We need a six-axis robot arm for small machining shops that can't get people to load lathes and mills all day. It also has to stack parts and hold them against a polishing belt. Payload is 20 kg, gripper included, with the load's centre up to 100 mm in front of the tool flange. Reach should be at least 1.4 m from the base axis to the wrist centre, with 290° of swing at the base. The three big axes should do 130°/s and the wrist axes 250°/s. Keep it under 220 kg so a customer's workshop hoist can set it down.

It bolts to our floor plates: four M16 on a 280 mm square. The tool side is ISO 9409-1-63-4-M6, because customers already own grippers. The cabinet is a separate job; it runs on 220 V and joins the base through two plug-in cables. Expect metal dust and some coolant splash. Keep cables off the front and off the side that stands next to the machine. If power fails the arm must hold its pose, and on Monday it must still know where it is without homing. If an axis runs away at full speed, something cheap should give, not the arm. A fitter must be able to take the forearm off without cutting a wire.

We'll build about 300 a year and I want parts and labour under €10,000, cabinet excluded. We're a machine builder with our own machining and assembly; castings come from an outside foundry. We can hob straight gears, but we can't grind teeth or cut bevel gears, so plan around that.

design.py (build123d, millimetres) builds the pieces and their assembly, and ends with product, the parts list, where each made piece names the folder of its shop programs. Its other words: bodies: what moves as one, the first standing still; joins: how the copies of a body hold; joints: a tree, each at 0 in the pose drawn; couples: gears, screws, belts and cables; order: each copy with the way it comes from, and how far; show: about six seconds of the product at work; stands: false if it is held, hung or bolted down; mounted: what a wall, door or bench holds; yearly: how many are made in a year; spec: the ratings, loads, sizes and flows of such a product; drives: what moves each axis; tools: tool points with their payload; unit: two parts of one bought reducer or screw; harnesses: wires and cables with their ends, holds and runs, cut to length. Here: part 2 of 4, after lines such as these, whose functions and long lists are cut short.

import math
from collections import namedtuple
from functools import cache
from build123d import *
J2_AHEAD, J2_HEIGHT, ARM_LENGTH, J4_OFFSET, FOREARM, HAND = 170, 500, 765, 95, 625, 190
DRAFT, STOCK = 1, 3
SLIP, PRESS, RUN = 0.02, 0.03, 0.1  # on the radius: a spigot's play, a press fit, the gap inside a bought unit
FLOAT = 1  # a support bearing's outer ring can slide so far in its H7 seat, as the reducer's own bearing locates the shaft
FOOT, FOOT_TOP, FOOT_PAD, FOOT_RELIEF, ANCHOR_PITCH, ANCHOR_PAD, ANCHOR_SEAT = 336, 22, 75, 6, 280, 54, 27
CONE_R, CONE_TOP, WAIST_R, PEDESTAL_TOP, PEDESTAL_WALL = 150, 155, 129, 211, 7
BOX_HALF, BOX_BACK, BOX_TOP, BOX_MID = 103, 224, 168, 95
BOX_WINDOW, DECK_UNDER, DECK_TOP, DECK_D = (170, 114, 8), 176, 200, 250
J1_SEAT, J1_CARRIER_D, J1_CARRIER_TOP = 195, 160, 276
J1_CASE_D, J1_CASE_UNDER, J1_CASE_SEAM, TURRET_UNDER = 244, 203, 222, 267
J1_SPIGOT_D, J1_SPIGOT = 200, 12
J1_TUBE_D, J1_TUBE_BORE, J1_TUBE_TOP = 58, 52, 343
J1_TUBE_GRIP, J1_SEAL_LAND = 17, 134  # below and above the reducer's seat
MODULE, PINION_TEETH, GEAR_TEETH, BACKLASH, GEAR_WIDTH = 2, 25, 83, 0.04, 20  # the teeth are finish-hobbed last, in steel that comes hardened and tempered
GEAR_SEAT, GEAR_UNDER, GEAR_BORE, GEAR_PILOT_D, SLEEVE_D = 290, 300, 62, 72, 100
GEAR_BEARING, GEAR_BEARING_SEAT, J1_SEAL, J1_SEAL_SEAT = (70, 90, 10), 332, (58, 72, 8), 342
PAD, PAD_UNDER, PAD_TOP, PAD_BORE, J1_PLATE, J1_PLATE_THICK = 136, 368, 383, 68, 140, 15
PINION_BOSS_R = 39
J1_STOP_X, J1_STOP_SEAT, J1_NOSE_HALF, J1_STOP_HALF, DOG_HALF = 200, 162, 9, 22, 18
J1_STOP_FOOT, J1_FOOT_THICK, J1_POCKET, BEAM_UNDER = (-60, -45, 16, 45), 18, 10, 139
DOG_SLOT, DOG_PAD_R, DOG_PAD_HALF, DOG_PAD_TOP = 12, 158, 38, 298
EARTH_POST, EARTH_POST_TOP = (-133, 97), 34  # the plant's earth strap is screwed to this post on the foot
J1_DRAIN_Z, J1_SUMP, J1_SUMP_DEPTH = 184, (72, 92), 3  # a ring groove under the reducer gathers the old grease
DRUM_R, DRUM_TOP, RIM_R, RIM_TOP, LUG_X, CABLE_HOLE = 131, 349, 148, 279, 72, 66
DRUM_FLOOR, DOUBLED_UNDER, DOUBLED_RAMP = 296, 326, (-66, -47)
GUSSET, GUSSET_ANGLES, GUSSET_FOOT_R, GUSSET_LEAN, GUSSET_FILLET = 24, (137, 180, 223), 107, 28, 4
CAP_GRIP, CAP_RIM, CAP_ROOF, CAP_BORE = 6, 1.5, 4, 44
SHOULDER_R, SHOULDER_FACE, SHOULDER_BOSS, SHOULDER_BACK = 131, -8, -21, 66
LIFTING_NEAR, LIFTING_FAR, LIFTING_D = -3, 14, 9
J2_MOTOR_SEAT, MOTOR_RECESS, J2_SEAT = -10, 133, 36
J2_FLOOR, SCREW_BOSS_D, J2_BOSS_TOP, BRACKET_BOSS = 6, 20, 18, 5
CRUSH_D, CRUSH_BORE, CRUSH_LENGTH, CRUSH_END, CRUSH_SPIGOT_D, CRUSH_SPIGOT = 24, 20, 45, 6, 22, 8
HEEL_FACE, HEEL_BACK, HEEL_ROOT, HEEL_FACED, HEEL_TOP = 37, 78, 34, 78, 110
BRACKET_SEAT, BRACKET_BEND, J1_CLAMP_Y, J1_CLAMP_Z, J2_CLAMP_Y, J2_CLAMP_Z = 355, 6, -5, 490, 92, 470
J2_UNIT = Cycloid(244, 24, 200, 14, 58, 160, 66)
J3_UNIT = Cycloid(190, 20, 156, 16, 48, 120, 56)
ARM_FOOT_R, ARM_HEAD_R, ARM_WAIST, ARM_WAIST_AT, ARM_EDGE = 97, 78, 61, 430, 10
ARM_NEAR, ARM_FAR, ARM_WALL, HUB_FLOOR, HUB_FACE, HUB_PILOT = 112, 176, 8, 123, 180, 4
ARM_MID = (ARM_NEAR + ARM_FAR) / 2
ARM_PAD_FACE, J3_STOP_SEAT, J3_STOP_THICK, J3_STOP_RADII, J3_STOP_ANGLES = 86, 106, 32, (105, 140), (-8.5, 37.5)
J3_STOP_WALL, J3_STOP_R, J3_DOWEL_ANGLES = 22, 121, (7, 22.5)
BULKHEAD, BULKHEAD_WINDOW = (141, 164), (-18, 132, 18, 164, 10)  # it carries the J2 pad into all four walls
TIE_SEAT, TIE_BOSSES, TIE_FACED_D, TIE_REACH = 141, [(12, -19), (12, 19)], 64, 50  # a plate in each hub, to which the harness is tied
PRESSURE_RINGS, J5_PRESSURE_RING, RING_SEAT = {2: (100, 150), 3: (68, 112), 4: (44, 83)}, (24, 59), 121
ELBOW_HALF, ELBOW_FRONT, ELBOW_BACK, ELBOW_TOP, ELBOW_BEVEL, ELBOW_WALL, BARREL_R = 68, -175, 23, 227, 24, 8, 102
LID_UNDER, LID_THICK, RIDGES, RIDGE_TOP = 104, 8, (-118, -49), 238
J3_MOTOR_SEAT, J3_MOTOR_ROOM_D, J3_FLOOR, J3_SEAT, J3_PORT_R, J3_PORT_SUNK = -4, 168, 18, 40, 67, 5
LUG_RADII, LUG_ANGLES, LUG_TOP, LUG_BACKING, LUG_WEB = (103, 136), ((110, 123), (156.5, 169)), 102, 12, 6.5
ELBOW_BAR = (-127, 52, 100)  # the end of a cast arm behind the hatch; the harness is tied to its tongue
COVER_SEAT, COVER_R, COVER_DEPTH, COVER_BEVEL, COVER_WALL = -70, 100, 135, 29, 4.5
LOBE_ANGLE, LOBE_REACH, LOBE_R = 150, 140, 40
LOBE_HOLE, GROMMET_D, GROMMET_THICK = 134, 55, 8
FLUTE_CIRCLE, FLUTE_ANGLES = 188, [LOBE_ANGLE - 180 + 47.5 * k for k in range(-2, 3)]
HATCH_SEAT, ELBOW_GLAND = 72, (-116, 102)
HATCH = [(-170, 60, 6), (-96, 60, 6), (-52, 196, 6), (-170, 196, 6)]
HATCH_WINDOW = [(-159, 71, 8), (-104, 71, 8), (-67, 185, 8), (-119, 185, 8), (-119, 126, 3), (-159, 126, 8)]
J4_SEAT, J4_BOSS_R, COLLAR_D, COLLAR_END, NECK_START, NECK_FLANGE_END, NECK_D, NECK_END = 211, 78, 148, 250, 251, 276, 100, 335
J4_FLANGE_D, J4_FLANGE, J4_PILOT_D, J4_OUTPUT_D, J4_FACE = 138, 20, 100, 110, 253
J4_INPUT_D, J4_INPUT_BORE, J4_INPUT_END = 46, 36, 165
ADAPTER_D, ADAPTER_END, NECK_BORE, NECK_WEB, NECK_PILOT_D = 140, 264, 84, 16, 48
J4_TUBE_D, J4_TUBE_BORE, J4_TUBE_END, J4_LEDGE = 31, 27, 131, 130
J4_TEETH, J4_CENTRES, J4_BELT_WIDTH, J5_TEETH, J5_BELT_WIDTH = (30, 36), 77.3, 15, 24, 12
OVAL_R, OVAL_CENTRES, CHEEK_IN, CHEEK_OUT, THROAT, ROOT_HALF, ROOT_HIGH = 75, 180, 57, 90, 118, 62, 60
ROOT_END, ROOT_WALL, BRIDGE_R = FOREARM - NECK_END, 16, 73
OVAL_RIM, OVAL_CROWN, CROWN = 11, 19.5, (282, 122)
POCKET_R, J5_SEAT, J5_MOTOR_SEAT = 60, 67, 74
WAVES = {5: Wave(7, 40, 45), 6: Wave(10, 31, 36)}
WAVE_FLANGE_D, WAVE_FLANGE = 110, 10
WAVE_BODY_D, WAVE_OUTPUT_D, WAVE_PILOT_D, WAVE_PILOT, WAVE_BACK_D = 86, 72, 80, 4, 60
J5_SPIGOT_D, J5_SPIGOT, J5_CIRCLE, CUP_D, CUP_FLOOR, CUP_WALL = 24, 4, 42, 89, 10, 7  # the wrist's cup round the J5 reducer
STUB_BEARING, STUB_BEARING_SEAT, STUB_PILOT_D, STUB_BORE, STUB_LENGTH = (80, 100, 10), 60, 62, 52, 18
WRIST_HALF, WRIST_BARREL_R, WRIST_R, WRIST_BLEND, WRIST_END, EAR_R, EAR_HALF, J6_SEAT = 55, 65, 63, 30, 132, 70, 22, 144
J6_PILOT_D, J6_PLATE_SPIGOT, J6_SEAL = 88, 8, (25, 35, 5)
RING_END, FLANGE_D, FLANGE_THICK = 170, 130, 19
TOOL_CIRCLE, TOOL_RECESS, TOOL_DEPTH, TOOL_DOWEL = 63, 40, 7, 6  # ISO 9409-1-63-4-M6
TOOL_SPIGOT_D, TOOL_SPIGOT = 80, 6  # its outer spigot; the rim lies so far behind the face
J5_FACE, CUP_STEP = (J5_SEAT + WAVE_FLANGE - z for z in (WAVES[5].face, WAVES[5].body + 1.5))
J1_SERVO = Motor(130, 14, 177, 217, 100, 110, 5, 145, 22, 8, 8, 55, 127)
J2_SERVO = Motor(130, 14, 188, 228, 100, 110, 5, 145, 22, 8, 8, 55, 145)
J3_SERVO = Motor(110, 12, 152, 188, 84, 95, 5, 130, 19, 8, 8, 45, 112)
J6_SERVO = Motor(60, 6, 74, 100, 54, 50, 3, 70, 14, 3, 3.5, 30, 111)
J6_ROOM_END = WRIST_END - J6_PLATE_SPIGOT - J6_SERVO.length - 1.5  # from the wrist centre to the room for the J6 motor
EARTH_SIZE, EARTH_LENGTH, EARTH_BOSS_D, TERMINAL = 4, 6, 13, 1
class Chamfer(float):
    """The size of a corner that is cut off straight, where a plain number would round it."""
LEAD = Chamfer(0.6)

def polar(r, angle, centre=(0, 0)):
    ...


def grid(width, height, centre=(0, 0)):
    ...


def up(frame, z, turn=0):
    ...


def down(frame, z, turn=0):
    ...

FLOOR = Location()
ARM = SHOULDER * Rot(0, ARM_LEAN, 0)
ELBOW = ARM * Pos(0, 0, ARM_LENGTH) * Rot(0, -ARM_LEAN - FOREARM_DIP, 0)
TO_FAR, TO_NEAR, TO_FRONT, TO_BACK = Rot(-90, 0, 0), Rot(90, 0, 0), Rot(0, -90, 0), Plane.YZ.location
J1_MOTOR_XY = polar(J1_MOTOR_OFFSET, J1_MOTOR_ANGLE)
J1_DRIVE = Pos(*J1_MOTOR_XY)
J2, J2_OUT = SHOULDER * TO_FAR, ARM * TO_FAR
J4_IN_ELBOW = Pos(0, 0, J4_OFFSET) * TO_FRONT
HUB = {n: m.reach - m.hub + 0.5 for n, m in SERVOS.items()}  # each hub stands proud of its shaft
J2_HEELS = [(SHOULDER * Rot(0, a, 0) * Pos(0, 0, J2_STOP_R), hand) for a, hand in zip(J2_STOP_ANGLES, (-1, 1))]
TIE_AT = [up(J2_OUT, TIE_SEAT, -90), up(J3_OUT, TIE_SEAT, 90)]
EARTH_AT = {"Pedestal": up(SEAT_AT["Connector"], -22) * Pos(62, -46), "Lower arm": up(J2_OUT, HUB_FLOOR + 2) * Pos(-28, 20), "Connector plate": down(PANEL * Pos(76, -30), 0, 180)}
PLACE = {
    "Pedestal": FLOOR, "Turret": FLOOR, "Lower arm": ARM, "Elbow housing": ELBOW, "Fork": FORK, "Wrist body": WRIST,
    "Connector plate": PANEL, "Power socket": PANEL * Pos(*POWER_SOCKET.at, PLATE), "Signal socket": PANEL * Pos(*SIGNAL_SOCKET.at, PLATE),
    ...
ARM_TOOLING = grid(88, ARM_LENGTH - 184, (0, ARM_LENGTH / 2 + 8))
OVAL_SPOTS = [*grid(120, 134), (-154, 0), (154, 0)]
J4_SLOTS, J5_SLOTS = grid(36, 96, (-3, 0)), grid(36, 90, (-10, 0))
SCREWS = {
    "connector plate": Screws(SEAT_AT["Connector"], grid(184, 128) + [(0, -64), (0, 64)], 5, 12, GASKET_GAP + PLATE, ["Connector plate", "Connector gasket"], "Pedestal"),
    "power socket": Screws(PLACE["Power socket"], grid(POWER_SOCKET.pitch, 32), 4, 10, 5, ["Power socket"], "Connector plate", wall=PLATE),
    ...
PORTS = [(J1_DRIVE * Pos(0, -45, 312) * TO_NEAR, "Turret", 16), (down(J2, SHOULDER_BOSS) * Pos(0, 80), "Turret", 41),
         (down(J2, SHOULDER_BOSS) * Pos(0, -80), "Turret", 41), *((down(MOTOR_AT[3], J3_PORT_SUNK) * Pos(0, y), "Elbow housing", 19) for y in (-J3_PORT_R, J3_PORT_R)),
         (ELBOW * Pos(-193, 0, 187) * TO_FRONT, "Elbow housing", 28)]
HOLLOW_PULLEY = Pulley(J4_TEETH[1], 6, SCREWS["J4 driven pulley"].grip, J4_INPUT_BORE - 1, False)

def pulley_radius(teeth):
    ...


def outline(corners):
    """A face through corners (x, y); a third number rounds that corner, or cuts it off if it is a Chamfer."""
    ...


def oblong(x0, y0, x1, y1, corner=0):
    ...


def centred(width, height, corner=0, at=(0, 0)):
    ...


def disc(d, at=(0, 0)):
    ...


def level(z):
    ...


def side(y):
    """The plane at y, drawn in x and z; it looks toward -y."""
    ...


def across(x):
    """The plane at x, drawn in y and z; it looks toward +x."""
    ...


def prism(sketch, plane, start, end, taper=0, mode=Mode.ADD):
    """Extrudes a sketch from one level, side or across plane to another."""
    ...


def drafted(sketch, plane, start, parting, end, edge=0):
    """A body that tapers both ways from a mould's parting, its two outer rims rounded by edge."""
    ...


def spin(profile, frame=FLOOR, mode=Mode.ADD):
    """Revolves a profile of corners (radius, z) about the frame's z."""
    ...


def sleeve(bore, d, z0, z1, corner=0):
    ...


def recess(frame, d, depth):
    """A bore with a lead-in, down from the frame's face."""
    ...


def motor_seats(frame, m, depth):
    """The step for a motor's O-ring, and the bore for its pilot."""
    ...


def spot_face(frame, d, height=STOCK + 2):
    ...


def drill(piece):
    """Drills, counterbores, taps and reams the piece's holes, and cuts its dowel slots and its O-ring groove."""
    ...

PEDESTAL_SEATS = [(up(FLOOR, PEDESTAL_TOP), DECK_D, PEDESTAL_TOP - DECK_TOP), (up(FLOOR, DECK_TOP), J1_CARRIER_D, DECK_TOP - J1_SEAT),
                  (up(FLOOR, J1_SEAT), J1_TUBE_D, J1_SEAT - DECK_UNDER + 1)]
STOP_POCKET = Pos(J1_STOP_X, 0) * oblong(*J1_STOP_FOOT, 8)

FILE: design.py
@cache
def pedestal_skin():
    with BuildPart() as box:
        prism(oblong(40, -BOX_HALF, BOX_BACK + 5, BOX_HALF), level, FOOT_TOP - 1, BOX_TOP, DRAFT)
        fillet(box.edges().group_by(Axis.Z)[-1].filter_by(Axis.X), 5)
    with BuildPart() as skin:
        prism(centred(FOOT, FOOT, 22), level, -STOCK, ANCHOR_SEAT, DRAFT)
        fillet(skin.edges().group_by(Axis.Z)[-1], 2)
        for size in ((2 * FOOT, FOOT - 2 * ANCHOR_PAD), (FOOT - 2 * ANCHOR_PAD, 2 * FOOT)):  # leaves a pad for an anchor bolt at each corner
            prism(centred(*size), level, ANCHOR_SEAT, FOOT_TOP, 15, Mode.SUBTRACT)
        spin([(0, 10), (CONE_R + 10, 10), (CONE_R + 10, FOOT_TOP), (CONE_R, FOOT_TOP, 8), (WAIST_R + 1, CONE_TOP),
              (WAIST_R, PEDESTAL_TOP + STOCK), (DECK_D / 2 - STOCK, PEDESTAL_TOP + STOCK), (DECK_D / 2 - STOCK - 1, DECK_TOP + 2, 3), (0, DECK_TOP + 2)])
        add(box.part)
        spin([(0, FOOT_TOP - 1), (8, FOOT_TOP - 1), (7, EARTH_POST_TOP, 1.5), (0, EARTH_POST_TOP)], Pos(*EARTH_POST))
        for hand in (-1, 1):
            prism(centred(38, 24, 3, (J1_STOP_X + 2, hand * 61)), level, BOX_TOP - 1, 205, 2 * DRAFT)
            wall = Pos(169, hand * (BOX_HALF - 3), 92) * Rot(-hand * (90 - DRAFT), 0, 0)
            extrude(wall * centred(94, 116, 8), 7, taper=10)  # pads for the rating plates
        prism(oblong(115, -58, BOX_BACK + 1, 58, 6), level, BOX_TOP - 1, J1_STOP_SEAT + J1_POCKET, 10)
    return skin.part


TIE_BAR_X, TIE_BAR_TOP, TONGUE = 112, 48, 24  # the harness is tied to the tongue of a bar across the cone


def earth_boss(piece):
    """Cut from a core, it leaves a boss that is spot-faced for an earth wire."""
    spin(sleeve(0, EARTH_BOSS_D, -STOCK, 2), PLACE[piece].inverse() * EARTH_AT[piece], Mode.SUBTRACT)


@cache
def pedestal_room():
    inside, span = BOX_HALF - PEDESTAL_WALL - 2, FOOT - 2 * FOOT_PAD
    with BuildPart() as room:
        spin([(0, -40), (CONE_R - 12, -40), (CONE_R - PEDESTAL_WALL, -STOCK), (CONE_R - PEDESTAL_WALL, FOOT_TOP), (WAIST_R - PEDESTAL_WALL, CONE_TOP),
              (WAIST_R - PEDESTAL_WALL, DECK_TOP - 12, 6), (92, DECK_TOP - 12, 6), (80, DECK_UNDER, 6), (J1_TUBE_D / 2 - STOCK, DECK_UNDER), (J1_TUBE_D / 2 - 5, 240), (0, 240)])
        prism(oblong(-inside, FOOT_TOP + 8, inside, BOX_TOP - PEDESTAL_WALL, 8), across, 60, BOX_BACK - 16)
        for hand in (-1, 1):  # the wall follows the pads
            prism(centred(76, 100, 10, (168, 90)), side, hand * (inside - 1), hand * (inside + 3.5), 30)
        prism(centred(*BOX_WINDOW, (0, BOX_MID)), across, BOX_BACK - 20, BOX_BACK + 40)
        for size in ((FOOT + 40, span), (span, FOOT + 40)):
            prism(centred(*size), level, -STOCK, FOOT_RELIEF, 15)
        prism(oblong(TIE_BAR_X - 10, TIE_BAR_TOP - 9, TIE_BAR_X + 10, TIE_BAR_TOP, 3), side, -CONE_R, CONE_R, mode=Mode.SUBTRACT)
        prism(oblong(-6, TIE_BAR_TOP - 7, 6, TIE_BAR_TOP, 2), across, TIE_BAR_X, TIE_BAR_X - TONGUE - 4, mode=Mode.SUBTRACT)
        prism(outline([(-BOX_HALF, BOX_TOP), (-BOX_HALF, BEAM_UNDER + 14), (-48, BEAM_UNDER), (48, BEAM_UNDER), (BOX_HALF, BEAM_UNDER + 14), (BOX_HALF, BOX_TOP)]),
              across, J1_STOP_X + J1_STOP_FOOT[0] - 8, BOX_BACK - 16, mode=Mode.SUBTRACT)  # the beam under the J1 stop
        prism(disc(26, (J1_STOP_X, 0)), level, BEAM_UNDER, BOX_TOP, mode=Mode.SUBTRACT)
        extrude(up(EARTH_AT["Pedestal"], -1) * oblong(-9, -26, 9, 9, 5), -12, mode=Mode.SUBTRACT)
        prism(oblong(-10, J1_DRAIN_Z - 11, 10, DECK_TOP, 5), side, 32, CONE_R, mode=Mode.SUBTRACT)  # a rib round the grease drain
        earth_boss("Pedestal")
    return room.part


def make_pedestal():
    with BuildPart() as part:
        add(pedestal_skin())
        add(pedestal_room(), mode=Mode.SUBTRACT)
        prism(oblong(-FOOT, -FOOT, BOX_BACK, FOOT), level, 0, PEDESTAL_TOP, mode=Mode.INTERSECT)
        for seat in PEDESTAL_SEATS:
            recess(*seat)
        prism(STOP_POCKET, level, J1_STOP_SEAT, J1_STOP_SEAT + J1_POCKET, mode=Mode.SUBTRACT)
        spin(sleeve(*J1_SUMP, J1_SEAT - J1_SUMP_DEPTH, J1_SEAT), mode=Mode.SUBTRACT)
        drill("Pedestal")
    return part.part


# ---------------------------------------------------------------- turret
SHOULDER_XZ = (-J2_AHEAD, J2_HEIGHT)
TURRET_SEATS = [(down(FLOOR, TURRET_UNDER), J1_SPIGOT_D, J1_SPIGOT + 2), (down(FLOOR, GEAR_BEARING_SEAT - 9), GEAR_BEARING[1], 9 + FLOAT),
                (down(FLOOR, GEAR_BEARING_SEAT + FLOAT), J1_SEAL[1], J1_SEAL_SEAT - GEAR_BEARING_SEAT - FLOAT),
                (down(FLOOR, J1_SEAL_SEAT), CABLE_HOLE, 12), (up(J1_DRIVE, PAD_TOP), PAD_BORE, 6),
                (up(J2, SHOULDER_BACK), J2_UNIT.flange_d + 3, SHOULDER_BACK - J2_SEAT), (up(J2, J2_SEAT), J2_UNIT.spigot_d, J2_UNIT.spigot + 1),
                *motor_seats(down(J2, J2_MOTOR_SEAT), J2_SERVO, 7)]
TURRET_SPOT = (down(FLOOR, GEAR_BEARING_SEAT - 9), 116)
BRACKET_PAD = (72, -8, 104, 60)
DOG_POCKET = oblong(-DOG_PAD_R - 10, -DOG_HALF - SLIP, 28 - RIM_R, DOG_HALF + SLIP, 7.5)
MOTOR_POCKET = centred(MOTOR_RECESS, MOTOR_RECESS, 13, SHOULDER_XZ)
HEEL_CUTS = [at * (side(HEEL_FACED) * centred(24, 66, 10.5, (hand * (HEEL_FACE - 12), -3))) for at, hand in J2_HEELS]


def heel(hand):
    """The post that carries a J2 stop, and its root in the shoulder's ring."""
    front, back = hand * (HEEL_FACE - STOCK), hand * HEEL_BACK
    with BuildPart() as post:
        prism(outline([(front, 16, 2), (back, 15, 2), (back, -34, 4), (front, -20, 2)]), side, HEEL_ROOT, HEEL_TOP, DRAFT)
        prism(outline([(front + hand * 4, 10), (back - hand * 4, -20), (back - hand * 8, -44), (front, -32), (0, -24)]), side, HEEL_ROOT + 1, SHOULDER_BACK - 2, DRAFT)
    return post.part


def turret_ribs():
    """The apron that wraps the shoulder and runs down to the drum, and the upright rib behind the motor."""
    with BuildSketch() as apron:
        with BuildLine():
            outer = ThreePointArc(*(polar(117, a, SHOULDER_XZ) for a in (194, 210, 226)))
            inner = ThreePointArc(*(polar(105, a, SHOULDER_XZ) for a in (194, 210, 226)))
            ThreePointArc(outer @ 0, polar(111, 191, SHOULDER_XZ), inner @ 0)
            Polyline(outer @ 1, (-164, 332), (-112, 332), (-90, 340), (-76, 340), (-76, 352), (-167, 352), inner @ 1)
        make_face()
    with BuildPart() as ribs:
        add(drafted(apron.sketch, side, -82, 0, 62))
        add(drafted(oblong(-83, 338, -70, 478), side, -82, 0, 62))
        prism(outline([(-90, 320), (-80, 320), (-80, 353), (-24, 425, 40), (-17, 490), (-90, 490)]), across, -300, -84, mode=Mode.SUBTRACT)
        prism(outline([(-90, 353), (-72, 353), (-72, 450, 10), (-10, 482), (-90, 482)]), across, -84, -60, mode=Mode.SUBTRACT)
    return ribs.part


@cache
def turret_skin():
    with BuildPart() as drum:
        spin([(0, TURRET_UNDER), (DRUM_R, TURRET_UNDER), (DRUM_R, DRUM_TOP + 0.5, 7), (0, DRUM_TOP + 0.5)])
        add(drafted(oblong(-200, 200, 200, DRUM_TOP), side, -200, 0, 200), mode=Mode.INTERSECT)
    with BuildPart() as skin:
        spin([(0, TURRET_UNDER - 10), (RIM_R, TURRET_UNDER - 10), (RIM_R, RIM_TOP + 0.5, 5), (0, RIM_TOP + 0.5)])
        add(drafted(oblong(-200, TURRET_UNDER - 5, 200, RIM_TOP), side, -200, 0, 200), mode=Mode.INTERSECT)
        add(drum.part)
        for x, near in ((-LUG_X, -150), (LUG_X, -50)):  # lugs that clamp the casting for machining
            add(drafted(oblong(x - 14, TURRET_UNDER - 4, x + 14, 287, 5), side, near, 0, 150))
        add(drafted(oblong(-DOG_PAD_R, TURRET_UNDER - 4, 8 - DRUM_R, DOG_PAD_TOP, 3), side, -DOG_PAD_HALF, 0, DOG_PAD_HALF))  # holds the dog
        spin([(0, SHOULDER_BOSS), (90, SHOULDER_BOSS, 5), (97, SHOULDER_FACE, 4), (122, SHOULDER_FACE, 8), (SHOULDER_R + 1, 0),
              (SHOULDER_R - 0.5, SHOULDER_BACK + STOCK), (0, SHOULDER_BACK + STOCK)], J2)
        add(turret_ribs())
        prism(outline([(-76, 342), (-76, 440), (-240, 416), (-163, 342)]), side, 0, 16)
        add(drafted(outline([(-190, 622), (-150, 622), (-J2_AHEAD, 696, 9.5)]), side, LIFTING_NEAR, 0, LIFTING_FAR))  # lifting lug
        prism(outline([(-74, 405), (15, 405, 6), (15, 480, 6), (-12, 506), (-12, 554, 3), (-74, 554)]), side, 22, 38, DRAFT)
        add([at * heel(hand) for at, hand in J2_HEELS])
        spin([(0, 283), (PINION_BOSS_R, 286, 4), (PINION_BOSS_R, PAD_UNDER + 1), (0, PAD_UNDER + 1)], J1_DRIVE)
        prism(centred(PAD, PAD, 9, J1_MOTOR_XY), level, PAD_UNDER, PAD_TOP + STOCK)
        spin([(0, -14), (16, -14), (15, 0, 1.5), (0, 0)], PORTS[0][0])
        prism(oblong(*BRACKET_PAD, Chamfer(5)), level, DRUM_TOP - 5, BRACKET_SEAT + 2, 3)
    return skin.part


def screw_boss(frame, height):
    """Cut from a core, it leaves a boss behind a blind hole."""
    r = SCREW_BOSS_D / 2
    spin([(0, -1), (r + 5, -1), (r + 5, 0), (r + 1, 0, 3), (r, height, 2), (0, height)], frame, Mode.SUBTRACT)


@cache
def turret_room():
    mouth, wall, ceiling = J1_SPIGOT_D / 2 - STOCK, DRUM_R - 9, DRUM_TOP - 12
    bearing, shoulder = GEAR_BEARING[1] / 2 - STOCK, GEAR_BEARING_SEAT + FLOAT - STOCK  # the bearing's seat is cored, which keeps its boss light
    with BuildPart() as room:
        spin([(0, 225), (mouth, 225), (mouth, DRUM_FLOOR, 3), (wall, DRUM_FLOOR, 5), (wall, ceiling), (56, ceiling),
              (54, GEAR_BEARING_SEAT - 11), (bearing, GEAR_BEARING_SEAT - 11), (bearing, shoulder, 3), (CABLE_HOLE / 2 - STOCK, shoulder), (CABLE_HOLE / 2 - STOCK, 380), (0, 380)])
        prism(outline([(-DRUM_R, DOUBLED_UNDER), (DOUBLED_RAMP[0], DOUBLED_UNDER, 12), (DOUBLED_RAMP[1], ceiling, 12), (-bearing, ceiling), (-bearing, DRUM_TOP), (-DRUM_R, DRUM_TOP)]),
              side, -DRUM_R, DRUM_R, mode=Mode.SUBTRACT)
        for kind, radius in ((GeomType.CYLINDER, 6), (GeomType.CONE, 4)):  # the roof blends into the wall and into the bearing's boss
            flank = room.faces().filter_by(kind).sort_by(lambda face: face.bounding_box().size.X)[-1]
            fillet(flank.edges().filter_by(lambda edge: edge.bounding_box().min.Z > DOUBLED_UNDER - 1), radius)
        for angle in GUSSET_ANGLES:
            foot = up(FLOOR, DRUM_FLOOR, angle) * Pos(GUSSET_FOOT_R, 0) * Rot(0, -GUSSET_LEAN, 0)
            extrude(foot * oblong(0, -GUSSET / 2, 50, GUSSET / 2, 8), 50, both=True, mode=Mode.SUBTRACT)
            fillet(room.edges(Select.NEW), GUSSET_FILLET)
        for spot in SCREWS["bracket"].spots:
            screw_boss(down(Pos(*spot), ceiling), BRACKET_BOSS)
        spin([(0, 295), (31, 295, 3), (31, PAD_TOP + 15), (0, PAD_TOP + 15)], J1_DRIVE)
    return room.part


@cache
def shoulder_room():
    pilot, spigot, flange = (d / 2 - STOCK for d in (J2_SERVO.pilot_d, J2_UNIT.spigot_d, J2_UNIT.flange_d))
    with BuildPart() as room:
        spin([(0, -60), (pilot - 2, -60), (pilot, 0), (pilot, J2_FLOOR), (spigot, J2_FLOOR, 4), (spigot, J2_SEAT + STOCK), (flange + 1, J2_SEAT + STOCK, 3),
              (flange + 1, SHOULDER_BACK + STOCK), (flange - 1, 110), (0, 110)], J2)
        for spot in SCREWS["J2 motor"].spots:
            screw_boss(J2 * Pos(*spot, J2_FLOOR), J2_BOSS_TOP - J2_FLOOR)
    return room.part


def make_turret():
    with BuildPart() as part:
        add(turret_skin())
        add([turret_room(), shoulder_room()], mode=Mode.SUBTRACT)
        spot_face(down(FLOOR, TURRET_UNDER), 400, 10)
        spot_face(up(J2, SHOULDER_BACK), 2 * SHOULDER_R + 3, 25)
        prism(centred(PAD + 2, PAD + 2, 0, J1_MOTOR_XY), level, PAD_TOP, PAD_TOP + 5, mode=Mode.SUBTRACT)
        prism(oblong(*BRACKET_PAD), level, BRACKET_SEAT, BRACKET_SEAT + 5, mode=Mode.SUBTRACT)
        prism(DOG_POCKET, level, TURRET_UNDER, TURRET_UNDER + DOG_SLOT, mode=Mode.SUBTRACT)
        prism(MOTOR_POCKET, side, J2_MOTOR_SEAT, SHOULDER_BOSS - 1, mode=Mode.SUBTRACT)
        for cut in HEEL_CUTS:
            extrude(cut, HEEL_TOP - HEEL_FACED, dir=(0, 1, 0), mode=Mode.SUBTRACT)
        spot_face(*TURRET_SPOT)
        for seat in TURRET_SEATS:
            recess(*seat)
        drill("Turret")
    return part.part


# ---------------------------------------------------------------- lower arm: z from J2 to J3
ARM_HUBS = [(TO_FAR, ARM_FOOT_R, J2_UNIT.output_d, J2_SEAT + J2_UNIT.face), (Pos(0, 0, ARM_LENGTH) * TO_FAR, ARM_HEAD_R, J3_UNIT.output_d, J3_SEAT + J3_UNIT.face)]
ARM_SEATS = [(down(hub, face - HUB_PILOT), pilot, HUB_PILOT) for hub, _, pilot, face in ARM_HUBS]


def arm_outline(inset=0):
    foot, head, waist = ARM_FOOT_R - inset, ARM_HEAD_R - inset, ARM_WAIST - inset
    low, high = polar(foot, 10), polar(head, -6.5, (0, ARM_LENGTH))
    with BuildSketch() as sketch:
        with BuildLine():
            ThreePointArc((-low[0], low[1]), (0, -foot), low)
            ThreePointArc((-high[0], high[1]), (0, ARM_LENGTH + head), high)
            for hand in (-1, 1):
                Spline((hand * low[0], low[1]), (hand * waist, ARM_WAIST_AT), (hand * high[0], high[1]), tangents=[polar(1, 90 + hand * 10), polar(1, 90 - hand * 6.5)])
        make_face()
    return sketch.face()


def sector(radii, angles, corner=0):
    (inner, outer), (first, last) = radii, angles
    with BuildSketch() as sketch:
        with BuildLine():
            arcs = [CenterArc((0, 0), r, first, last - first) for r in (inner, outer)]
            for end in (0, 1):
                Line(arcs[0] @ end, arcs[1] @ end)
        make_face()
        if corner:
            fillet(sketch.vertices(), corner)
    return sketch.face()


@cache
def arm_skin():
    with BuildPart() as skin:
        loft([side(y) * arm_outline(inset) for y, inset in ((ARM_NEAR, 1), (ARM_MID, 0), (ARM_FAR, 1))], ruled=True)
        fillet(skin.faces().filter_by(Plane.XZ).edges(), ARM_EDGE)
        for hub, r, pilot, face in ARM_HUBS:
            spin([(0, face - HUB_PILOT - STOCK), (pilot / 2 + 6, face - HUB_PILOT - STOCK), (pilot / 2 + 8, ARM_NEAR + 12), (r - 3, ARM_FAR - 14),
                  (r - 4, HUB_FACE + STOCK), (0, HUB_FACE + STOCK)], hub)
        prism(outline([(-24, 137, 4), (24, 137, 4), (29, 168, 4), (-29, 168, 4)]), side, ARM_NEAR + 1, ARM_PAD_FACE, 3)  # meets the J2 stops
        prism(Pos(0, ARM_LENGTH) * sector((100, 143), (-107, -68), 5), side, ARM_NEAR + 4, J3_STOP_SEAT - 2, 3)
        prism(disc(24, polar(J3_STOP_R, J3_DOWEL_ANGLES[1] - 90, (0, ARM_LENGTH))), side, ARM_NEAR + 4, J3_STOP_SEAT - 2, 3)
        add(drafted(oblong(-18, -ARM_FOOT_R - STOCK - 1, 18, -80), side, ARM_MID - 10, ARM_MID, ARM_MID + 10))  # takes the gate
    return skin.part


@cache
def arm_room():
    with BuildPart() as room:
        prism(arm_outline(ARM_WALL + 1), side, ARM_NEAR + ARM_WALL, ARM_FAR - ARM_WALL)
        fillet(room.faces().filter_by(Plane.XZ).edges(), 5)
        prism(centred(400, 400), level, 62, ARM_LENGTH - 48, mode=Mode.INTERSECT)
        for hub, r, _, _ in ARM_HUBS:
            spin(sleeve(0, 2 * r - 16, ARM_NEAR, ARM_FAR), hub, Mode.SUBTRACT)
        prism(oblong(-24, HUB_FLOOR + 1, 24, ARM_FAR - ARM_WALL - 2, 8), level, 0, ARM_LENGTH)  # the harness's way through the hubs' walls
        prism(centred(90, 32, 8, (28, ARM_LENGTH - 117)), side, ARM_NEAR, J3_STOP_SEAT + J3_STOP_WALL, mode=Mode.SUBTRACT)  # a boss behind the J3 stop
        prism(oblong(-ARM_FOOT_R, ARM_NEAR, ARM_FOOT_R, ARM_FAR) - oblong(*BULKHEAD_WINDOW), level, *BULKHEAD, mode=Mode.SUBTRACT)
        for x, z in ARM_TOOLING:  # the tooling holes run through solid webs, so that the harness's way stays shut
            prism(centred(58, 16, 7, (x + math.copysign(21, x), z)), side, ARM_NEAR, ARM_FAR, mode=Mode.SUBTRACT)
        for hub, r, _, _ in ARM_HUBS:
            spin([(0, HUB_FLOOR), (r - 18, HUB_FLOOR, 3), (r - 18, HUB_FACE + STOCK), (r - 20, HUB_FACE + 40), (0, HUB_FACE + 40)], hub)
        for at in TIE_AT:
            for spot in TIE_BOSSES:
                spin([(0, HUB_FLOOR - TIE_SEAT), (7.5, HUB_FLOOR - TIE_SEAT), (6.5, 2), (0, 2)], ARM.inverse() * at * Pos(*spot), Mode.SUBTRACT)
    return room.part

def make_lower_arm():
    with BuildPart() as part:
        add(arm_skin())
        add(arm_room(), mode=Mode.SUBTRACT)
        for hub, r, pilot, face in ARM_HUBS:
            spot_face(up(hub, HUB_FACE), 2 * r)
            spot_face(up(hub, TIE_SEAT), TIE_FACED_D)
            spot_face(down(hub, face - HUB_PILOT), 2 * r)
        for (hub, *_), (bore, d) in zip(ARM_HUBS, PRESSURE_RINGS.values()):
            spin(sleeve(bore - 1, d + 1, RING_SEAT, HUB_FLOOR), hub, Mode.SUBTRACT)
        prism(centred(120, 70, 0, (0, ARM_LENGTH - 120)), side, J3_STOP_SEAT, J3_STOP_SEAT - 5, mode=Mode.SUBTRACT)
        spot_face(down(Pos(0, ARM_MID), -ARM_FOOT_R - 1), 60)
        for seat in ARM_SEATS:
            recess(*seat)
        drill("Lower arm")
    return part.part


# ---------------------------------------------------------------- elbow housing and its covers
ELBOW_SEATS = [(up(TO_FAR, ELBOW_HALF), J3_UNIT.flange_d + 2, ELBOW_HALF - J3_SEAT), (up(TO_FAR, J3_SEAT), J3_UNIT.spigot_d, J3_UNIT.spigot + 1),
               *motor_seats(down(TO_FAR, J3_MOTOR_SEAT), J3_SERVO, 7), (up(J4_IN_ELBOW, J4_SEAT), J4_PILOT_D, 14)]
ELBOW_SPOT = (down(TO_FAR, J3_MOTOR_SEAT), J3_MOTOR_ROOM_D - 12)
HATCH_FACED = offset(outline(HATCH), 4.5).face()


def elbow_section(inset, under, corner):
    half, top, bevel = ELBOW_HALF - inset, ELBOW_TOP - inset, ELBOW_BEVEL - inset / 2
    return [(-half, under), (half, under), (half, top - bevel - 1, corner), (half - bevel, top - 1, corner), (0, top), (bevel - half, top - 1, corner), (-half, top - bevel - 1, corner)]


def lobe(inset, corner=0):
    """The faceted arm of the J3 cover that lies over the motor's plugs."""
    spread = 16
    facet = (90 - spread) / 2
    tip = [(*polar((LOBE_R - inset) / math.cos(math.radians(facet / 2)), k * facet, (LOBE_REACH, 0)), corner) for k in (-1.5, -0.5, 0.5, 1.5)]
    root = tip[-1][1] + (tip[-1][0] - 25) * math.tan(math.radians(spread))
    return Rot(0, 0, LOBE_ANGLE) * outline([*tip, (25, root), (25, -root)])


@cache
def elbow_skin():
    flank = [(ELBOW_FRONT - 1, 4, 5), (-60, -63), (ELBOW_BACK + 4, 0), (ELBOW_BACK + 4, 260), (ELBOW_FRONT - 1, 260)]
    with BuildPart() as blend:  # from the box's front into the J4 boss
        spin([(0, 170), (J4_BOSS_R + 9, 170), (J4_BOSS_R + 9, 174.5), (J4_BOSS_R - 0.5, 176, 8), (J4_BOSS_R - 0.5, 190), (0, 190)], up(J4_IN_ELBOW, 0, 180))
        prism(centred(500, 500), side, 6 - ELBOW_HALF, ELBOW_HALF - 6, mode=Mode.INTERSECT)
    with BuildPart() as skin:
        prism(outline(elbow_section(0, -80, 8)), across, ELBOW_FRONT - 10, ELBOW_BACK + 10)
        add(drafted(outline(flank), side, -80, 0, 80), mode=Mode.INTERSECT)
        fillet([e for e in skin.edges() if e.center().X < -100 and (e.center().Z > 200 or abs(e.center().Y) > ELBOW_HALF - 1)], 3.5)
        spin([(0, COVER_SEAT - 2), (BARREL_R - 1.3, COVER_SEAT - 2), (BARREL_R, 0), (BARREL_R - 1.2, ELBOW_HALF, 1.5), (0, ELBOW_HALF)], TO_FAR)
        spin([(0, 148), (ELBOW_HALF - 4, 148), (J4_BOSS_R, 180, 30), (J4_BOSS_R, J4_SEAT + 6), (0, J4_SEAT + 6)], up(J4_IN_ELBOW, 0, 180))
        add(blend.part)
        spin([(0, -22), (21, -22), (19, -10, 3), (11, -10), (10, 0, 2), (0, 0)], ELBOW.inverse() * PORTS[-1][0])
        prism(lobe(-1, 12), side, 1 - ELBOW_HALF, COVER_SEAT - 2, 3)
        prism(centred(54, 26, 13, (-100.5, 133)), side, 1 - ELBOW_HALF, COVER_SEAT - 2, 5)  # pad for a hose clip
        for x in RIDGES:  # carry a wire feeder or a valve block
            prism(outline([(x - 13, 0), (x - 12, -57, 11), (x + 12, -57, 11), (x + 13, 0), (x + 12, 57, 11), (x - 12, 57, 11)]), level, 205, RIDGE_TOP + 6)
        add(drafted(oblong(-J4_SEAT - 4, -150, 150, RIDGE_TOP + STOCK), side, -90, 0, 90), mode=Mode.INTERSECT)
        add(drafted(outline([(-138, -8), (-145, -24, 3), (-80, -61), (-70, -45)]), side, -56, 0, 56))
        for angles in LUG_ANGLES:
            lug = sector(LUG_RADII, angles, 4)
            prism(lug, side, ELBOW_HALF - 3, LUG_TOP, DRAFT)
            root = sector((LUG_RADII[0] + 3, LUG_RADII[1]), (angles[0] - 2, angles[1] + 2), 4)
            loft([side(ELBOW_HALF - 2) * offset(root, 5, mode=Mode.PRIVATE).face(), side(ELBOW_HALF + 6) * offset(lug, -1, mode=Mode.PRIVATE).face()], ruled=True)
        prism(sector((LUG_RADII[0] + 0.5, LUG_RADII[0] + LUG_WEB + 0.5), (LUG_ANGLES[0][1] - 5, LUG_ANGLES[1][0] + 5)), side, ELBOW_HALF - 3, LUG_TOP - 10, DRAFT)
        prism(outline(HATCH), side, ELBOW_HALF - 1, HATCH_SEAT + 2, 2 * DRAFT)
    return skin.part


@cache
def elbow_room():
    inside, front = ELBOW_HALF - ELBOW_WALL, ELBOW_FRONT + ELBOW_WALL
    with BuildPart() as room:
        prism(outline(elbow_section(ELBOW_WALL, -80, 5)), across, front, ELBOW_BACK + 45)
        flank = [(front, 10, 5), (-60, -52), (0, 0), (0, LID_UNDER + 7), (ELBOW_BACK + 45, LID_UNDER + 7), (ELBOW_BACK + 45, 260), (front, 260)]
        prism(outline(flank), side, -80, 80, mode=Mode.INTERSECT)
        spin(sleeve(0, 2 * BARREL_R + 4, J3_MOTOR_SEAT - 2, 80, 4), TO_FAR, Mode.SUBTRACT)
        for hand in (-1, 1):  # ledges with bosses for the J4 motor plate, and bosses for the lid's screws
            prism(centred(24, 60, 3, (hand * (inside - 8), 169)), across, front - 1, -J4_LEDGE - 4, mode=Mode.SUBTRACT)
        for z, y in J4_SLOTS:
            prism(disc(16, (y, J4_OFFSET + J4_CENTRES + z)), across, front, 2 - J4_LEDGE, mode=Mode.SUBTRACT)
        for first, last in LUG_ANGLES:
            backing = sector((BARREL_R, LUG_RADII[1] + 6), (first - 8, last + 5), 6) & oblong(ELBOW_FRONT, -80, 0, 126)
            prism(backing, side, inside + 1, inside - LUG_BACKING, mode=Mode.SUBTRACT)
        x, y, z = ELBOW_BAR
        prism(centred(7, 12, 3, (y, z)), across, front - 1, x + 4, mode=Mode.SUBTRACT)
        prism(centred(6, 8, 2, (x, z)), side, y, y - TONGUE + 4, mode=Mode.SUBTRACT)
        for y, z in SCREWS["elbow lid"].spots:
            prism(disc(11, (y, z + LID_UNDER)), across, 2, ELBOW_BACK + 2, mode=Mode.SUBTRACT)
        pilot, spigot, flange = (d / 2 - STOCK for d in (J3_SERVO.pilot_d, J3_UNIT.spigot_d, J3_UNIT.flange_d))
        spin([(0, -110), (J3_MOTOR_ROOM_D / 2 - 2, -110), (J3_MOTOR_ROOM_D / 2, COVER_SEAT - 2), (J3_MOTOR_ROOM_D / 2, J3_MOTOR_SEAT - 2), (pilot, J3_MOTOR_SEAT - 2), (pilot, J3_FLOOR),
              (spigot, J3_FLOOR, 3), (spigot, J3_SEAT + STOCK), (flange, J3_SEAT + STOCK, 3), (flange, ELBOW_HALF), (flange - 2, 105), (0, 105)], TO_FAR)
        for a in (-90, 90):
            prism(disc(18, polar(J3_PORT_R, LOBE_ANGLE + a)), side, J3_MOTOR_SEAT - 3, J3_MOTOR_SEAT + J3_PORT_SUNK, 2 * DRAFT)
        prism(disc(56, polar(LOBE_HOLE, LOBE_ANGLE)), side, -40, -105, 2 * DRAFT)
        prism(outline(HATCH_WINDOW), side, inside - 1, HATCH_SEAT + 30, DRAFT)
        spin(sleeve(0, J4_PILOT_D - 2 * STOCK, 160, J4_SEAT + 45), J4_IN_ELBOW)
    return room.part


def make_elbow_housing():
    with BuildPart() as part:
        add(elbow_skin())
        add(elbow_room(), mode=Mode.SUBTRACT)
        spot_face(up(J4_IN_ELBOW, J4_SEAT), 2 * J4_BOSS_R + 10)
        spot_face(down(TO_FAR, COVER_SEAT), 2 * BARREL_R + 2)
        prism(lobe(-2, 12), side, COVER_SEAT, COVER_SEAT - 8, mode=Mode.SUBTRACT)
        prism(oblong(-80, LID_UNDER - 1, 80, 260), across, ELBOW_BACK, ELBOW_BACK + 10, mode=Mode.SUBTRACT)
        prism(centred(400, 200), level, RIDGE_TOP, RIDGE_TOP + 10, mode=Mode.SUBTRACT)
        prism(HATCH_FACED, side, HATCH_SEAT, HATCH_SEAT + 2 * STOCK, mode=Mode.SUBTRACT)
        spot_face(*ELBOW_SPOT)
        for seat in ELBOW_SEATS:
            recess(*seat)
        drill("Elbow housing")
    return part.part


def j3_cover_body(inset, under):
    """The fluted cup: its outside, or with an inset its inside."""
    top, knee = COVER_DEPTH - inset, COVER_DEPTH - COVER_BEVEL - 0.4 * inset
    rows = [(under, inset), (knee, inset + 2), (top, 0.4 * inset + 2 + COVER_BEVEL)]
    with BuildPart() as body:
        spin([(0, under), *((COVER_R - step, z) for z, step in rows), (0, top)], Rot(0, 0, LOBE_ANGLE))
        loft([level(z) * lobe(step) for z, step in rows], ruled=True)
        for a in FLUTE_ANGLES:
            floor = under - 1 if inset else SCREWS["J3 cover"].grip
            spin([(0, floor), (16 + inset, floor), (18.5 + inset, COVER_DEPTH), (0, COVER_DEPTH)], Rot(0, 0, a) * Pos(FLUTE_CIRCLE / 2 + 11.5, 0), Mode.SUBTRACT)
    return body.part


def make_j3_cover():
    with BuildPart() as part:
        add(j3_cover_body(0, -STOCK))
        add(j3_cover_body(COVER_WALL, -STOCK), mode=Mode.SUBTRACT)
        spot_face(down(FLOOR, 0), 400)
        drill("J3 cover")
    return part.part


ELBOW_LID = Pos(0, -LID_UNDER) * outline([(*c[:2], 8) for c in elbow_section(0.5, LID_UNDER, 8) if c[0]])
LID_EDGE = 2


def make_elbow_lid():
    with BuildPart() as part:
        extrude(ELBOW_LID, LID_THICK)
        chamfer(part.edges().group_by(Axis.Z)[-1], LID_EDGE)
        drill("Elbow lid")
    return part.part


# ---------------------------------------------------------------- fork, oval covers and wrist
FORK_SEATS = [(up(TO_NEAR, J5_SEAT), WAVE_BODY_D, J5_SEAT - CHEEK_IN + 1), (up(TO_FAR, STUB_BEARING_SEAT + STUB_BEARING[2]), STUB_BEARING[1], STUB_BEARING[2] + FLOAT),
              (up(TO_FAR, STUB_BEARING_SEAT - FLOAT), STUB_BEARING[1] - 6, 4), (up(TO_BACK, ROOT_END), NECK_PILOT_D, 6), (up(TO_BACK, ROOT_END - 6), NECK_PILOT_D - 10, 11)]
FORK_SPOTS = [(FORK_SEATS[0][0], 2 * POCKET_R - 5), (FORK_SEATS[1][0], 2 * POCKET_R - 6)]
J5_RAILS_FACED = oblong(OVAL_CENTRES / 2, 2 - POCKET_R, OVAL_CENTRES + POCKET_R - 2, POCKET_R - 2, POCKET_R - 2)


def oval(r):
    return oblong(-r, -r, OVAL_CENTRES + r, r, r)


@cache
def fork_skin():
    with BuildPart() as cheek:
        prism(oval(OVAL_R), side, CHEEK_IN - 5, CHEEK_OUT + 10)
        add(drafted(oblong(-100, CHEEK_IN, 300, CHEEK_OUT + 3.5), level, -90, 0, 90), mode=Mode.INTERSECT)
        fillet([e for e in cheek.edges() if e.center().Y < CHEEK_IN + 2 and abs(e.center().Z) > 1], 5)
    with BuildPart() as skin:
        add(drafted(oblong(THROAT, -ROOT_HALF, ROOT_END + 4, ROOT_HALF), level, -ROOT_HIGH, 0, ROOT_HIGH))
        prism(oval(BRIDGE_R) & oblong(THROAT + 5, -OVAL_R, ROOT_END, OVAL_R), side, -CHEEK_IN - 8, CHEEK_IN + 8)  # the bridge follows the cheeks
        for hand in (-1, 1):
            prism(outline([(THROAT - 5, hand * 22), (THROAT + 42, hand * 78), (THROAT - 5, hand * 78)]), side, -70, 70, mode=Mode.SUBTRACT)  # room for the bent wrist
        for y, z in grid(2, 2):
            bevel = [(y * (ROOT_HALF - 19), z * (ROOT_HIGH + 2)), (y * (ROOT_HALF + 2), z * (ROOT_HIGH - 18)), (y * 80, z * 80)]
            prism(outline(bevel), across, 215, ROOT_END + 10, mode=Mode.SUBTRACT)
        add([cheek.part, cheek.part.mirror(Plane.XZ)])
    return skin.part


# Cast bars, with tongues that the harness is tied to: place, and the way of the tongue. The last leads the J5 coil out into the cover, clear of the wrist's tie
FORK_BARS = {"root": ((262, -10, 0), 180), "cheek": ((118, 75, 14), 0), "coil": ((72, 80, 42), 162)}


@cache
def fork_room():
    high = ROOT_HIGH - 7
    with BuildPart() as room:
        bay = [(THROAT + 8, -25, 5), (THROAT + 32, -high, 5), (208, -high, 5), (232, -25, 5), (232, 25, 5), (208, high, 5), (THROAT + 32, high, 5), (THROAT + 8, 25, 5)]
        prism(outline(bay), side, -CHEEK_IN + 1, CHEEK_OUT)
        vault = [(THROAT + 24, 42), (THROAT + 44, BRIDGE_R - 7, 5), (OVAL_CENTRES + 20, BRIDGE_R - 7, 45), (OVAL_CENTRES + 46, 42)]
        prism(outline([*vault, *((x, -z, *corner) for x, z, *corner in vault[::-1])]), side, 3 - CHEEK_IN, CHEEK_IN - 3)
        prism(centred(2 * ROOT_HALF - 16, 2 * high - 2, Chamfer(13)), across, 190, ROOT_END - ROOT_WALL)
        prism(centred(80, 68, 6, (OVAL_CENTRES + 4, 0)), side, 0, -CHEEK_OUT)
        floor = CHEEK_IN + 8
        for hand in (-1, 1):
            prism(oval(POCKET_R), side, hand * floor, hand * (CHEEK_OUT + 40))
            for x, _ in OVAL_SPOTS[-2:]:  # bosses for the covers' end screws
                prism(disc(11.6, (OVAL_CENTRES / 2 + x, 0)), side, hand * floor, hand * (CHEEK_OUT + STOCK), mode=Mode.SUBTRACT)
        prism(disc(2 * POCKET_R - 8), side, CHEEK_IN, STUB_BEARING_SEAT + STUB_BEARING[2] + 2, mode=Mode.SUBTRACT)
        prism(disc(2 * POCKET_R + 2), side, -CHEEK_IN, -J5_SEAT - 2, mode=Mode.SUBTRACT)
        for z in (-50, 50):  # rails for the J5 motor plate
            prism(centred(58, 26, 4, (OVAL_CENTRES - 10, z)), side, -CHEEK_IN, -J5_MOTOR_SEAT - 2, mode=Mode.SUBTRACT)
        for (x, y, z), turn in FORK_BARS.values():
            prism(centred(12, 7, 3, (x, y)), level, -OVAL_R, OVAL_R, mode=Mode.SUBTRACT)
            extrude(Pos(x, y, z) * Rot(0, 0, turn) * (across(0) * centred(6, 8, 2)), TONGUE - 4, mode=Mode.SUBTRACT)
        prism(disc(WAVE_BODY_D - 2 * STOCK), side, -CHEEK_OUT, CHEEK_OUT)
    return room.part


def make_fork():
    with BuildPart() as part:
        add(fork_skin())
        add(fork_room(), mode=Mode.SUBTRACT)
        prism(oblong(-100, -CHEEK_OUT, ROOT_END, CHEEK_OUT), level, -100, 100, mode=Mode.INTERSECT)
        prism(J5_RAILS_FACED, side, -J5_MOTOR_SEAT, -CHEEK_OUT, mode=Mode.SUBTRACT)
        for spot in FORK_SPOTS:
            spot_face(*spot)
        for seat in FORK_SEATS:
            recess(*seat)
        drill("Fork")
    return part.part


@cache
def oval_cover_skin():
    with BuildPart() as skin:
        prism(Pos(-OVAL_CENTRES / 2, 0) * oval(OVAL_R), level, -STOCK, OVAL_RIM, 2 * DRAFT)
        fillet(skin.edges().group_by(Axis.Z)[-1], 6)
        prism(centred(*CROWN, CROWN[1] / 2), level, OVAL_RIM, OVAL_CROWN, 25)
        fillet(skin.edges().group_by(Axis.Z)[-1], 5)
    return skin.part


@cache
def oval_cover_room():
    with BuildPart() as room:
        prism(centred(CROWN[0] - 4, CROWN[1] - 4, CROWN[1] / 2 - 2), level, -STOCK, OVAL_CROWN - 4, 12)
        fillet(room.edges().group_by(Axis.Z)[-1], 4)
    return room.part


def make_oval_cover():
    with BuildPart() as part:
        add(oval_cover_skin())
        add(oval_cover_room(), mode=Mode.SUBTRACT)
        spot_face(down(FLOOR, 0), 400)
        drill("Oval cover")
    return part.part


# The reducer's spigot and the stub shaft sit in two bores that are cut in line from the far side, as are the fork's two seats
WRIST_SEATS = [(up(TO_NEAR, WRIST_HALF), CUP_D, WRIST_HALF - CUP_STEP), (up(TO_NEAR, CUP_STEP), WAVE_OUTPUT_D + 2, CUP_STEP - J5_FACE),
               (up(TO_FAR, WRIST_HALF), STUB_PILOT_D, 13), (up(TO_FRONT, WRIST_END), J6_PILOT_D, J6_PLATE_SPIGOT + 2)]
J5_SPIGOT_SEAT = (up(TO_NEAR, J5_FACE), J5_SPIGOT_D, CUP_FLOOR + 1)
WRIST_SPOT = (up(TO_FAR, CUP_FLOOR - J5_FACE), J5_PRESSURE_RING[1] + 1)


@cache
def wrist_skin():
    wide = WRIST_HALF + 2
    with BuildPart() as skin:
        spin([(0, 0), (WRIST_R - 3, 0), (WRIST_R, 112), (WRIST_R, WRIST_END + 6), (0, WRIST_END + 6)], TO_FRONT)
        spin(sleeve(0, 2 * WRIST_BARREL_R - 3, -120, 120), TO_FAR)
        fillet(skin.edges().filter_by(GeomType.BSPLINE), WRIST_BLEND)
        prism(centred(400, 200), side, 1 - WRIST_HALF, WRIST_HALF - 1, mode=Mode.INTERSECT)
        spin([(0, -wide), (WRIST_BARREL_R - 1, -wide, 4), (WRIST_BARREL_R, 0), (WRIST_BARREL_R - 1, wide, 4), (0, wide)], TO_FAR)
        for ear in ([(-92, 50), (-118, EAR_R, 10), (-140, EAR_R), (-140, 50)], [(-86, -50), (-90, -EAR_R, 3), (-140, -EAR_R), (-140, -50)]):
            add(drafted(outline(ear), side, -EAR_HALF, 0, EAR_HALF, 2))
        add(drafted(oblong(-WRIST_END - 4, -100, 100, 100), side, -70, 0, 70), mode=Mode.INTERSECT)
    return skin.part


@cache
def wrist_room():
    mouth, floor = J6_PILOT_D / 2 - 2, CUP_FLOOR + 2 - J5_FACE
    with BuildPart() as room:
        spin([(0, 20), (47, 20), (47, WRIST_END - 24, 5), (mouth, WRIST_END - 14, 5), (mouth, WRIST_END + 45), (0, WRIST_END + 45)], TO_FRONT)
        prism(disc(2 * WRIST_BARREL_R - 22), side, 43, 70, mode=Mode.SUBTRACT)
        prism(disc(CUP_D + 2 * CUP_WALL), side, -70, floor, mode=Mode.SUBTRACT)
        spin(sleeve(0, 2 * WRIST_BARREL_R - 16, floor, 43, 5), TO_FAR)
        spin(sleeve(0, J6_SERVO.cap + 3, J6_ROOM_END, 80, 3), TO_FRONT)  # the motor's tail lies in a trough in the cup's floor
        prism(centred(J6_SERVO.frame + 2, J6_SERVO.frame + 2, 6), across, J6_SERVO.body - J6_SERVO.length - J6_ROOM_END, -80)
        spin([(0, 40), (STUB_PILOT_D / 2 - STOCK, 40), (STUB_PILOT_D / 2 - STOCK, WRIST_HALF + 2), (STUB_PILOT_D / 2 - 5, 90), (0, 90)], TO_FAR)
    return room.part


def make_wrist_body():
    with BuildPart() as part:
        add(wrist_skin())
        add(wrist_room(), mode=Mode.SUBTRACT)
        prism(oblong(-WRIST_END, -WRIST_HALF, 100, WRIST_HALF), level, -100, 100, mode=Mode.INTERSECT)
        spot_face(*WRIST_SPOT)
        for seat in [*WRIST_SEATS, J5_SPIGOT_SEAT]:
            recess(*seat)
        drill("Wrist body")
    return part.part


# ---------------------------------------------------------------- turned pieces: corners (radius, z), from the bore at the low end outward
PINION_LENGTH, PINION_WIDTH, PINION_SHANK_D, PINION_RELIEF_D = 91, GEAR_WIDTH + 2, 40, 30
GEAR_HUB, GEAR_TOP = GEAR_UNDER - GEAR_SEAT, GEAR_BEARING_SEAT - GEAR_SEAT
NECK_SKIRT, NECK_FLANGE, NECK_LENGTH = NECK_START - ADAPTER_END, NECK_FLANGE_END - ADAPTER_END, NECK_END - ADAPTER_END
ADAPTER_SKIRT, ADAPTER, FLANGE_FACE = NECK_START - J4_FACE, ADAPTER_END - J4_FACE, HAND - J6_SEAT - WAVES[6].face
STUB_SHOULDER = STUB_BEARING_SEAT + STUB_BEARING[2] - WRIST_HALF
HOLLOW_R, PULLEY_RIM = pulley_radius(HOLLOW_PULLEY.teeth), 3


def tip_radius(teeth):
    return MODULE * (teeth + 2) / 2


PROFILES = {
    "J1 cable tube": [(J1_TUBE_BORE / 2, -J1_TUBE_GRIP, LEAD), (J1_TUBE_D / 2 + PRESS, -J1_TUBE_GRIP, LEAD), (J1_TUBE_D / 2 + PRESS, 0), (J1_TUBE_D / 2 + 1, 0), (J1_TUBE_D / 2 + 1, J1_SEAL_LAND - 2),
                      (J1_TUBE_D / 2, J1_SEAL_LAND), (J1_TUBE_D / 2, J1_TUBE_TOP - J1_SEAT, Chamfer(1)), (J1_TUBE_BORE / 2, J1_TUBE_TOP - J1_SEAT, LEAD)],
    "J1 cap": [(CAP_BORE / 2, CAP_RIM - CAP_ROOF), (J1_TUBE_D / 2 + 1, CAP_RIM - CAP_ROOF), (J1_TUBE_D / 2 + 1, -CAP_GRIP), (CABLE_HOLE / 2 + PRESS, -CAP_GRIP, LEAD), (CABLE_HOLE / 2 + PRESS, 0),
               (CABLE_HOLE / 2 + CAP_RIM, 0), (CABLE_HOLE / 2 + CAP_RIM, CAP_RIM, LEAD), (CAP_BORE / 2, CAP_RIM, LEAD)],
    "J2 stop": [(CRUSH_BORE / 2, -CRUSH_SPIGOT), (CRUSH_SPIGOT_D / 2 + PRESS, -CRUSH_SPIGOT, Chamfer(0.4)), (CRUSH_SPIGOT_D / 2 + PRESS, 0), (CRUSH_D / 2 + 2, 0), (CRUSH_D / 2 + 2, 3, LEAD), (CRUSH_D / 2, 3),
                (CRUSH_D / 2, CRUSH_LENGTH, LEAD), (0, CRUSH_LENGTH), (0, CRUSH_LENGTH - CRUSH_END), (CRUSH_BORE / 2, CRUSH_LENGTH - CRUSH_END)],
    "Centre gear": [(GEAR_BORE / 2, 4), (GEAR_PILOT_D / 2, 4), (GEAR_PILOT_D / 2, 0, LEAD), (SLEEVE_D / 2, 0, LEAD), (SLEEVE_D / 2, GEAR_HUB), (tip_radius(GEAR_TEETH), GEAR_HUB),
                    (tip_radius(GEAR_TEETH), GEAR_HUB + GEAR_WIDTH), (GEAR_BEARING[0] / 2 + 2.5, GEAR_HUB + GEAR_WIDTH), (GEAR_BEARING[0] / 2 + 2.5, GEAR_TOP - GEAR_BEARING[2]),
                    (GEAR_BEARING[0] / 2 + 0.005, GEAR_TOP - GEAR_BEARING[2]), (GEAR_BEARING[0] / 2 + 0.005, GEAR_TOP, LEAD), (GEAR_BORE / 2, GEAR_TOP, LEAD)],
    "J1 pinion": [(J1_SERVO.shaft_d / 2, 0, LEAD), (PINION_SHANK_D / 2, 0, LEAD), (PINION_SHANK_D / 2, PINION_LENGTH - PINION_WIDTH), (tip_radius(PINION_TEETH), PINION_LENGTH - PINION_WIDTH),
                  (tip_radius(PINION_TEETH), PINION_LENGTH), (PINION_RELIEF_D / 2, PINION_LENGTH, LEAD), (PINION_RELIEF_D / 2, HUB[1]), (J1_SERVO.shaft_d / 2, HUB[1])],
    "J4 collar": [(J4_OUTPUT_D / 2 + 1, J4_FLANGE), (J4_FLANGE_D / 2, J4_FLANGE), (J4_FLANGE_D / 2, 1, LEAD), (COLLAR_D / 2, 1, Chamfer(1.5)),
                  (COLLAR_D / 2, COLLAR_END - J4_SEAT, LEAD), (J4_OUTPUT_D / 2 + 1, COLLAR_END - J4_SEAT, LEAD)],
    "J4 adapter": [(J4_TUBE_D / 2, 0, LEAD), (J4_OUTPUT_D / 2, 0), (J4_OUTPUT_D / 2, ADAPTER_SKIRT, LEAD), (ADAPTER_D / 2 - SLIP, ADAPTER_SKIRT, LEAD),
                   (ADAPTER_D / 2 - SLIP, ADAPTER, LEAD), (J4_TUBE_D / 2, ADAPTER, LEAD)],
    "J4 cable tube": [(J4_TUBE_BORE / 2, J4_TUBE_END - J4_FACE, Chamfer(1)), (J4_TUBE_D / 2 + 1, J4_TUBE_END - J4_FACE, LEAD), (J4_TUBE_D / 2 + 1, 0), (J4_TUBE_D / 2 + PRESS, 0),
                      (J4_TUBE_D / 2 + PRESS, ADAPTER, LEAD), (J4_TUBE_BORE / 2, ADAPTER, LEAD)],
    "Neck": [(NECK_PILOT_D / 2 - 5, NECK_LENGTH - NECK_WEB, Chamfer(2)), (NECK_BORE / 2, NECK_LENGTH - NECK_WEB), (NECK_BORE / 2, 0, LEAD), (ADAPTER_D / 2, 0), (ADAPTER_D / 2, NECK_SKIRT, LEAD),
             (COLLAR_D / 2, NECK_SKIRT, LEAD), (COLLAR_D / 2, NECK_FLANGE, Chamfer(1.5)), (NECK_D / 2, NECK_FLANGE, Chamfer(2)), (NECK_D / 2, NECK_LENGTH, LEAD), (NECK_PILOT_D / 2 - SLIP, NECK_LENGTH),
             (NECK_PILOT_D / 2 - SLIP, NECK_LENGTH + 5, LEAD), (NECK_PILOT_D / 2 - 5, NECK_LENGTH + 5, Chamfer(2))],
    "Stub shaft": [(STUB_BORE / 2, -4, Chamfer(2)), (STUB_PILOT_D / 2 - SLIP, -4, LEAD), (STUB_PILOT_D / 2 - SLIP, 0), (STUB_BEARING[0] / 2 + 0.005, 0, LEAD), (STUB_BEARING[0] / 2 + 0.005, STUB_SHOULDER),
                   (STUB_BEARING[0] / 2 + 2.5, STUB_SHOULDER), (STUB_BEARING[0] / 2 + 2.5, STUB_LENGTH, LEAD), (STUB_BORE / 2, STUB_LENGTH, Chamfer(4))],
    "J6 ring": sleeve(WAVE_BODY_D, WAVE_FLANGE_D, 0, RING_END - J6_SEAT - WAVE_FLANGE, LEAD),
    "Tool flange": [(0, 0), (WAVE_OUTPUT_D / 2, 0), (WAVE_OUTPUT_D / 2, -4, LEAD), (WAVE_BODY_D / 2 + 1, -4), (WAVE_BODY_D / 2 + 1, FLANGE_FACE - FLANGE_THICK, LEAD),
                    (FLANGE_D / 2, FLANGE_FACE - FLANGE_THICK, Chamfer(1)), (FLANGE_D / 2, FLANGE_FACE - TOOL_SPIGOT, Chamfer(1.5)),
                    (TOOL_SPIGOT_D / 2 - SLIP / 2, FLANGE_FACE - TOOL_SPIGOT), (TOOL_SPIGOT_D / 2 - SLIP / 2, FLANGE_FACE, LEAD), (TOOL_RECESS / 2, FLANGE_FACE, LEAD),
                    (TOOL_RECESS / 2, FLANGE_FACE - TOOL_DEPTH), (0, FLANGE_FACE - TOOL_DEPTH)],
    "J4 driven pulley": [(HOLLOW_PULLEY.bore / 2, 0), (J4_INPUT_D / 2, 0), (J4_INPUT_D / 2, -3, LEAD), (round(HOLLOW_R + PULLEY_RIM), -3, LEAD), (round(HOLLOW_R + PULLEY_RIM), HOLLOW_PULLEY.start, LEAD),
                         (HOLLOW_R, HOLLOW_PULLEY.start), (HOLLOW_R, HOLLOW_PULLEY.end), (HOLLOW_PULLEY.bore / 2, HOLLOW_PULLEY.end)],
}


def turned(piece):
    with BuildPart() as part:
        spin(PROFILES[piece])
        drill(piece)
    return part.part


def make_j1_cable_tube():
    return turned("J1 cable tube")


def make_j1_cap():
    return turned("J1 cap")


def make_j2_stop():
    return turned("J2 stop")


def make_j4_collar():
    return turned("J4 collar")


def make_j4_adapter():
    return turned("J4 adapter")


def make_j4_cable_tube():
    return turned("J4 cable tube")


def make_neck():
    return turned("Neck")


def make_stub_shaft():
    return turned("Stub shaft")


def make_j6_ring():
    return turned("J6 ring")
